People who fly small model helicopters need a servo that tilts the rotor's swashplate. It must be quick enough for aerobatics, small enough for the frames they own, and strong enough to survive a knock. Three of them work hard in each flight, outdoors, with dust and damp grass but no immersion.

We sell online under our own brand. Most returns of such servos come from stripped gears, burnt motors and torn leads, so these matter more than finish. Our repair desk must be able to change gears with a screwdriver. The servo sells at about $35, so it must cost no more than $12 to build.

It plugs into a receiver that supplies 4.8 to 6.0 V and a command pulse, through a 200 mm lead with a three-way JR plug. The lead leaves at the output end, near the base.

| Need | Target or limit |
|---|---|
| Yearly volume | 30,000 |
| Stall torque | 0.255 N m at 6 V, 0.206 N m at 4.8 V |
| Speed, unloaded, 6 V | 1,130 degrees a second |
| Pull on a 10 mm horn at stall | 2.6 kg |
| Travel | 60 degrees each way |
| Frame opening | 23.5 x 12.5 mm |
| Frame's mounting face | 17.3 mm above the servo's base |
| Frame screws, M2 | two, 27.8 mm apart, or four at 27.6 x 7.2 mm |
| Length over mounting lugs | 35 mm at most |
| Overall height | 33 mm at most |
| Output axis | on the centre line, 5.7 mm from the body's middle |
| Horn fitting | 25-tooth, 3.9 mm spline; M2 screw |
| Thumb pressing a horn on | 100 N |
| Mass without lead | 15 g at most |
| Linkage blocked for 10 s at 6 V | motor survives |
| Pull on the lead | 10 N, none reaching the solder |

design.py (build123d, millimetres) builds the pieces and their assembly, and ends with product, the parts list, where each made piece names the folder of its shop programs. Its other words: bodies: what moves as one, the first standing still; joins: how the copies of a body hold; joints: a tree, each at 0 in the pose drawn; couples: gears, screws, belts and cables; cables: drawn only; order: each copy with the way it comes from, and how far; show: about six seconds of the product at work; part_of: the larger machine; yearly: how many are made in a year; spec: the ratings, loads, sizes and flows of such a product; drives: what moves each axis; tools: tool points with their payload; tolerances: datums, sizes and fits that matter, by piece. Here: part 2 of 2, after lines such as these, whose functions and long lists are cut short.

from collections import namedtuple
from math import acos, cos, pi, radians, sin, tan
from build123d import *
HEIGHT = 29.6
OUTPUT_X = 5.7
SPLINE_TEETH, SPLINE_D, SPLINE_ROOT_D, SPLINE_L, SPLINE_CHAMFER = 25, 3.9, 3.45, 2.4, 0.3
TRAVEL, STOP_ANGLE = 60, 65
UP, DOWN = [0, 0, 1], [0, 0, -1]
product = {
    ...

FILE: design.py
    "order": [
        {"put": ["Gear deck-1"]},
        {"group": "motor", "steps": [{"put": ["Motor can-1", "Motor rotor-1"]}, {"put": ["Motor pinion-1"], "from": UP, "travel": 5}, {"put": ["Insulating pad-1"], "from": DOWN, "travel": 5}]},
        {"put": ["@motor"], "from": DOWN, "travel": 10},
        {"put": ["Potentiometer body-1", "Potentiometer shaft-1"], "from": DOWN, "travel": 15},
        {"put": ["Board-1"], "from": DOWN, "travel": 5},  # while tags and legs stand in the open
        {"put": ["Middle case-1"], "from": DOWN, "travel": 15},
        {"put": ["Strain relief-1"], "from": DOWN, "travel": 5},  # it comes threaded on the lead, which is now soldered to the board
        {"put": ["Gear pin-1"], "from": UP, "travel": 10},
        {"put": ["Bottom gear-1"], "from": UP, "travel": 10},
        {"put": ["Centre gear-1"], "from": UP, "travel": 10},
        {"put": ["Top gear-1"], "from": UP, "travel": 10},
        {"put": ["Thrust washer-1"], "from": UP, "travel": 10},
        {"group": "output", "steps": [{"put": ["Output gear-1"]}, {"put": ["Drive insert-1"], "from": DOWN, "travel": 5}]},
        {"put": ["@output"], "from": UP, "travel": 10},
        {"group": "top", "steps": [{"put": ["Top case-1"]}, {"put": ["Bearing outer ring-1", "Bearing inner ring-1"], "from": DOWN, "travel": 12}]},
        {"put": ["@top"], "from": UP, "travel": 15},
        {"put": ["Bottom cover-1"], "from": DOWN, "travel": 6},
        {"put": [f"Case screw-{n}" for n in (1, 2, 3, 4)], "from": DOWN, "travel": 22},
        {"put": ["Roof label-1"], "from": UP, "travel": 5},
        {"put": ["Side label-1"], "from": [0, -1, 0], "travel": 5},
        {"put": ["Plug housing-1", "Plug contact-1", "Plug contact-2", "Plug contact-3"], "from": UP, "travel": 10},
    ],
    "show": [
        {"move": {"output": TRAVEL}, "seconds": 1.2},
        {"move": {"output": -TRAVEL}, "seconds": 2},
        {"move": {"output": 20}, "seconds": 1.2},
        {"move": {"output": -20}, "seconds": 0.8},
        {"move": {"output": 0}, "seconds": 0.8},
    ],
    # Watts and torque at stall; the horn's pull at stall; a thumb that presses the horn on
    "spec": {"mates": [["Output gear-1", "M2"]], "grams": 12.9, "volts": 6, "watts": 8.4,
             "loads": [{"joint": "output", "newton_metres": 0.255},
                       {"on": "Output gear-1", "newtons": 25, "way": [0, 1, 0], "at": [OUTPUT_X, 0, HEIGHT - SPLINE_L / 2]},
                       {"on": "Output gear-1", "newtons": 100, "way": DOWN, "at": [OUTPUT_X, 0, HEIGHT]}]},
}
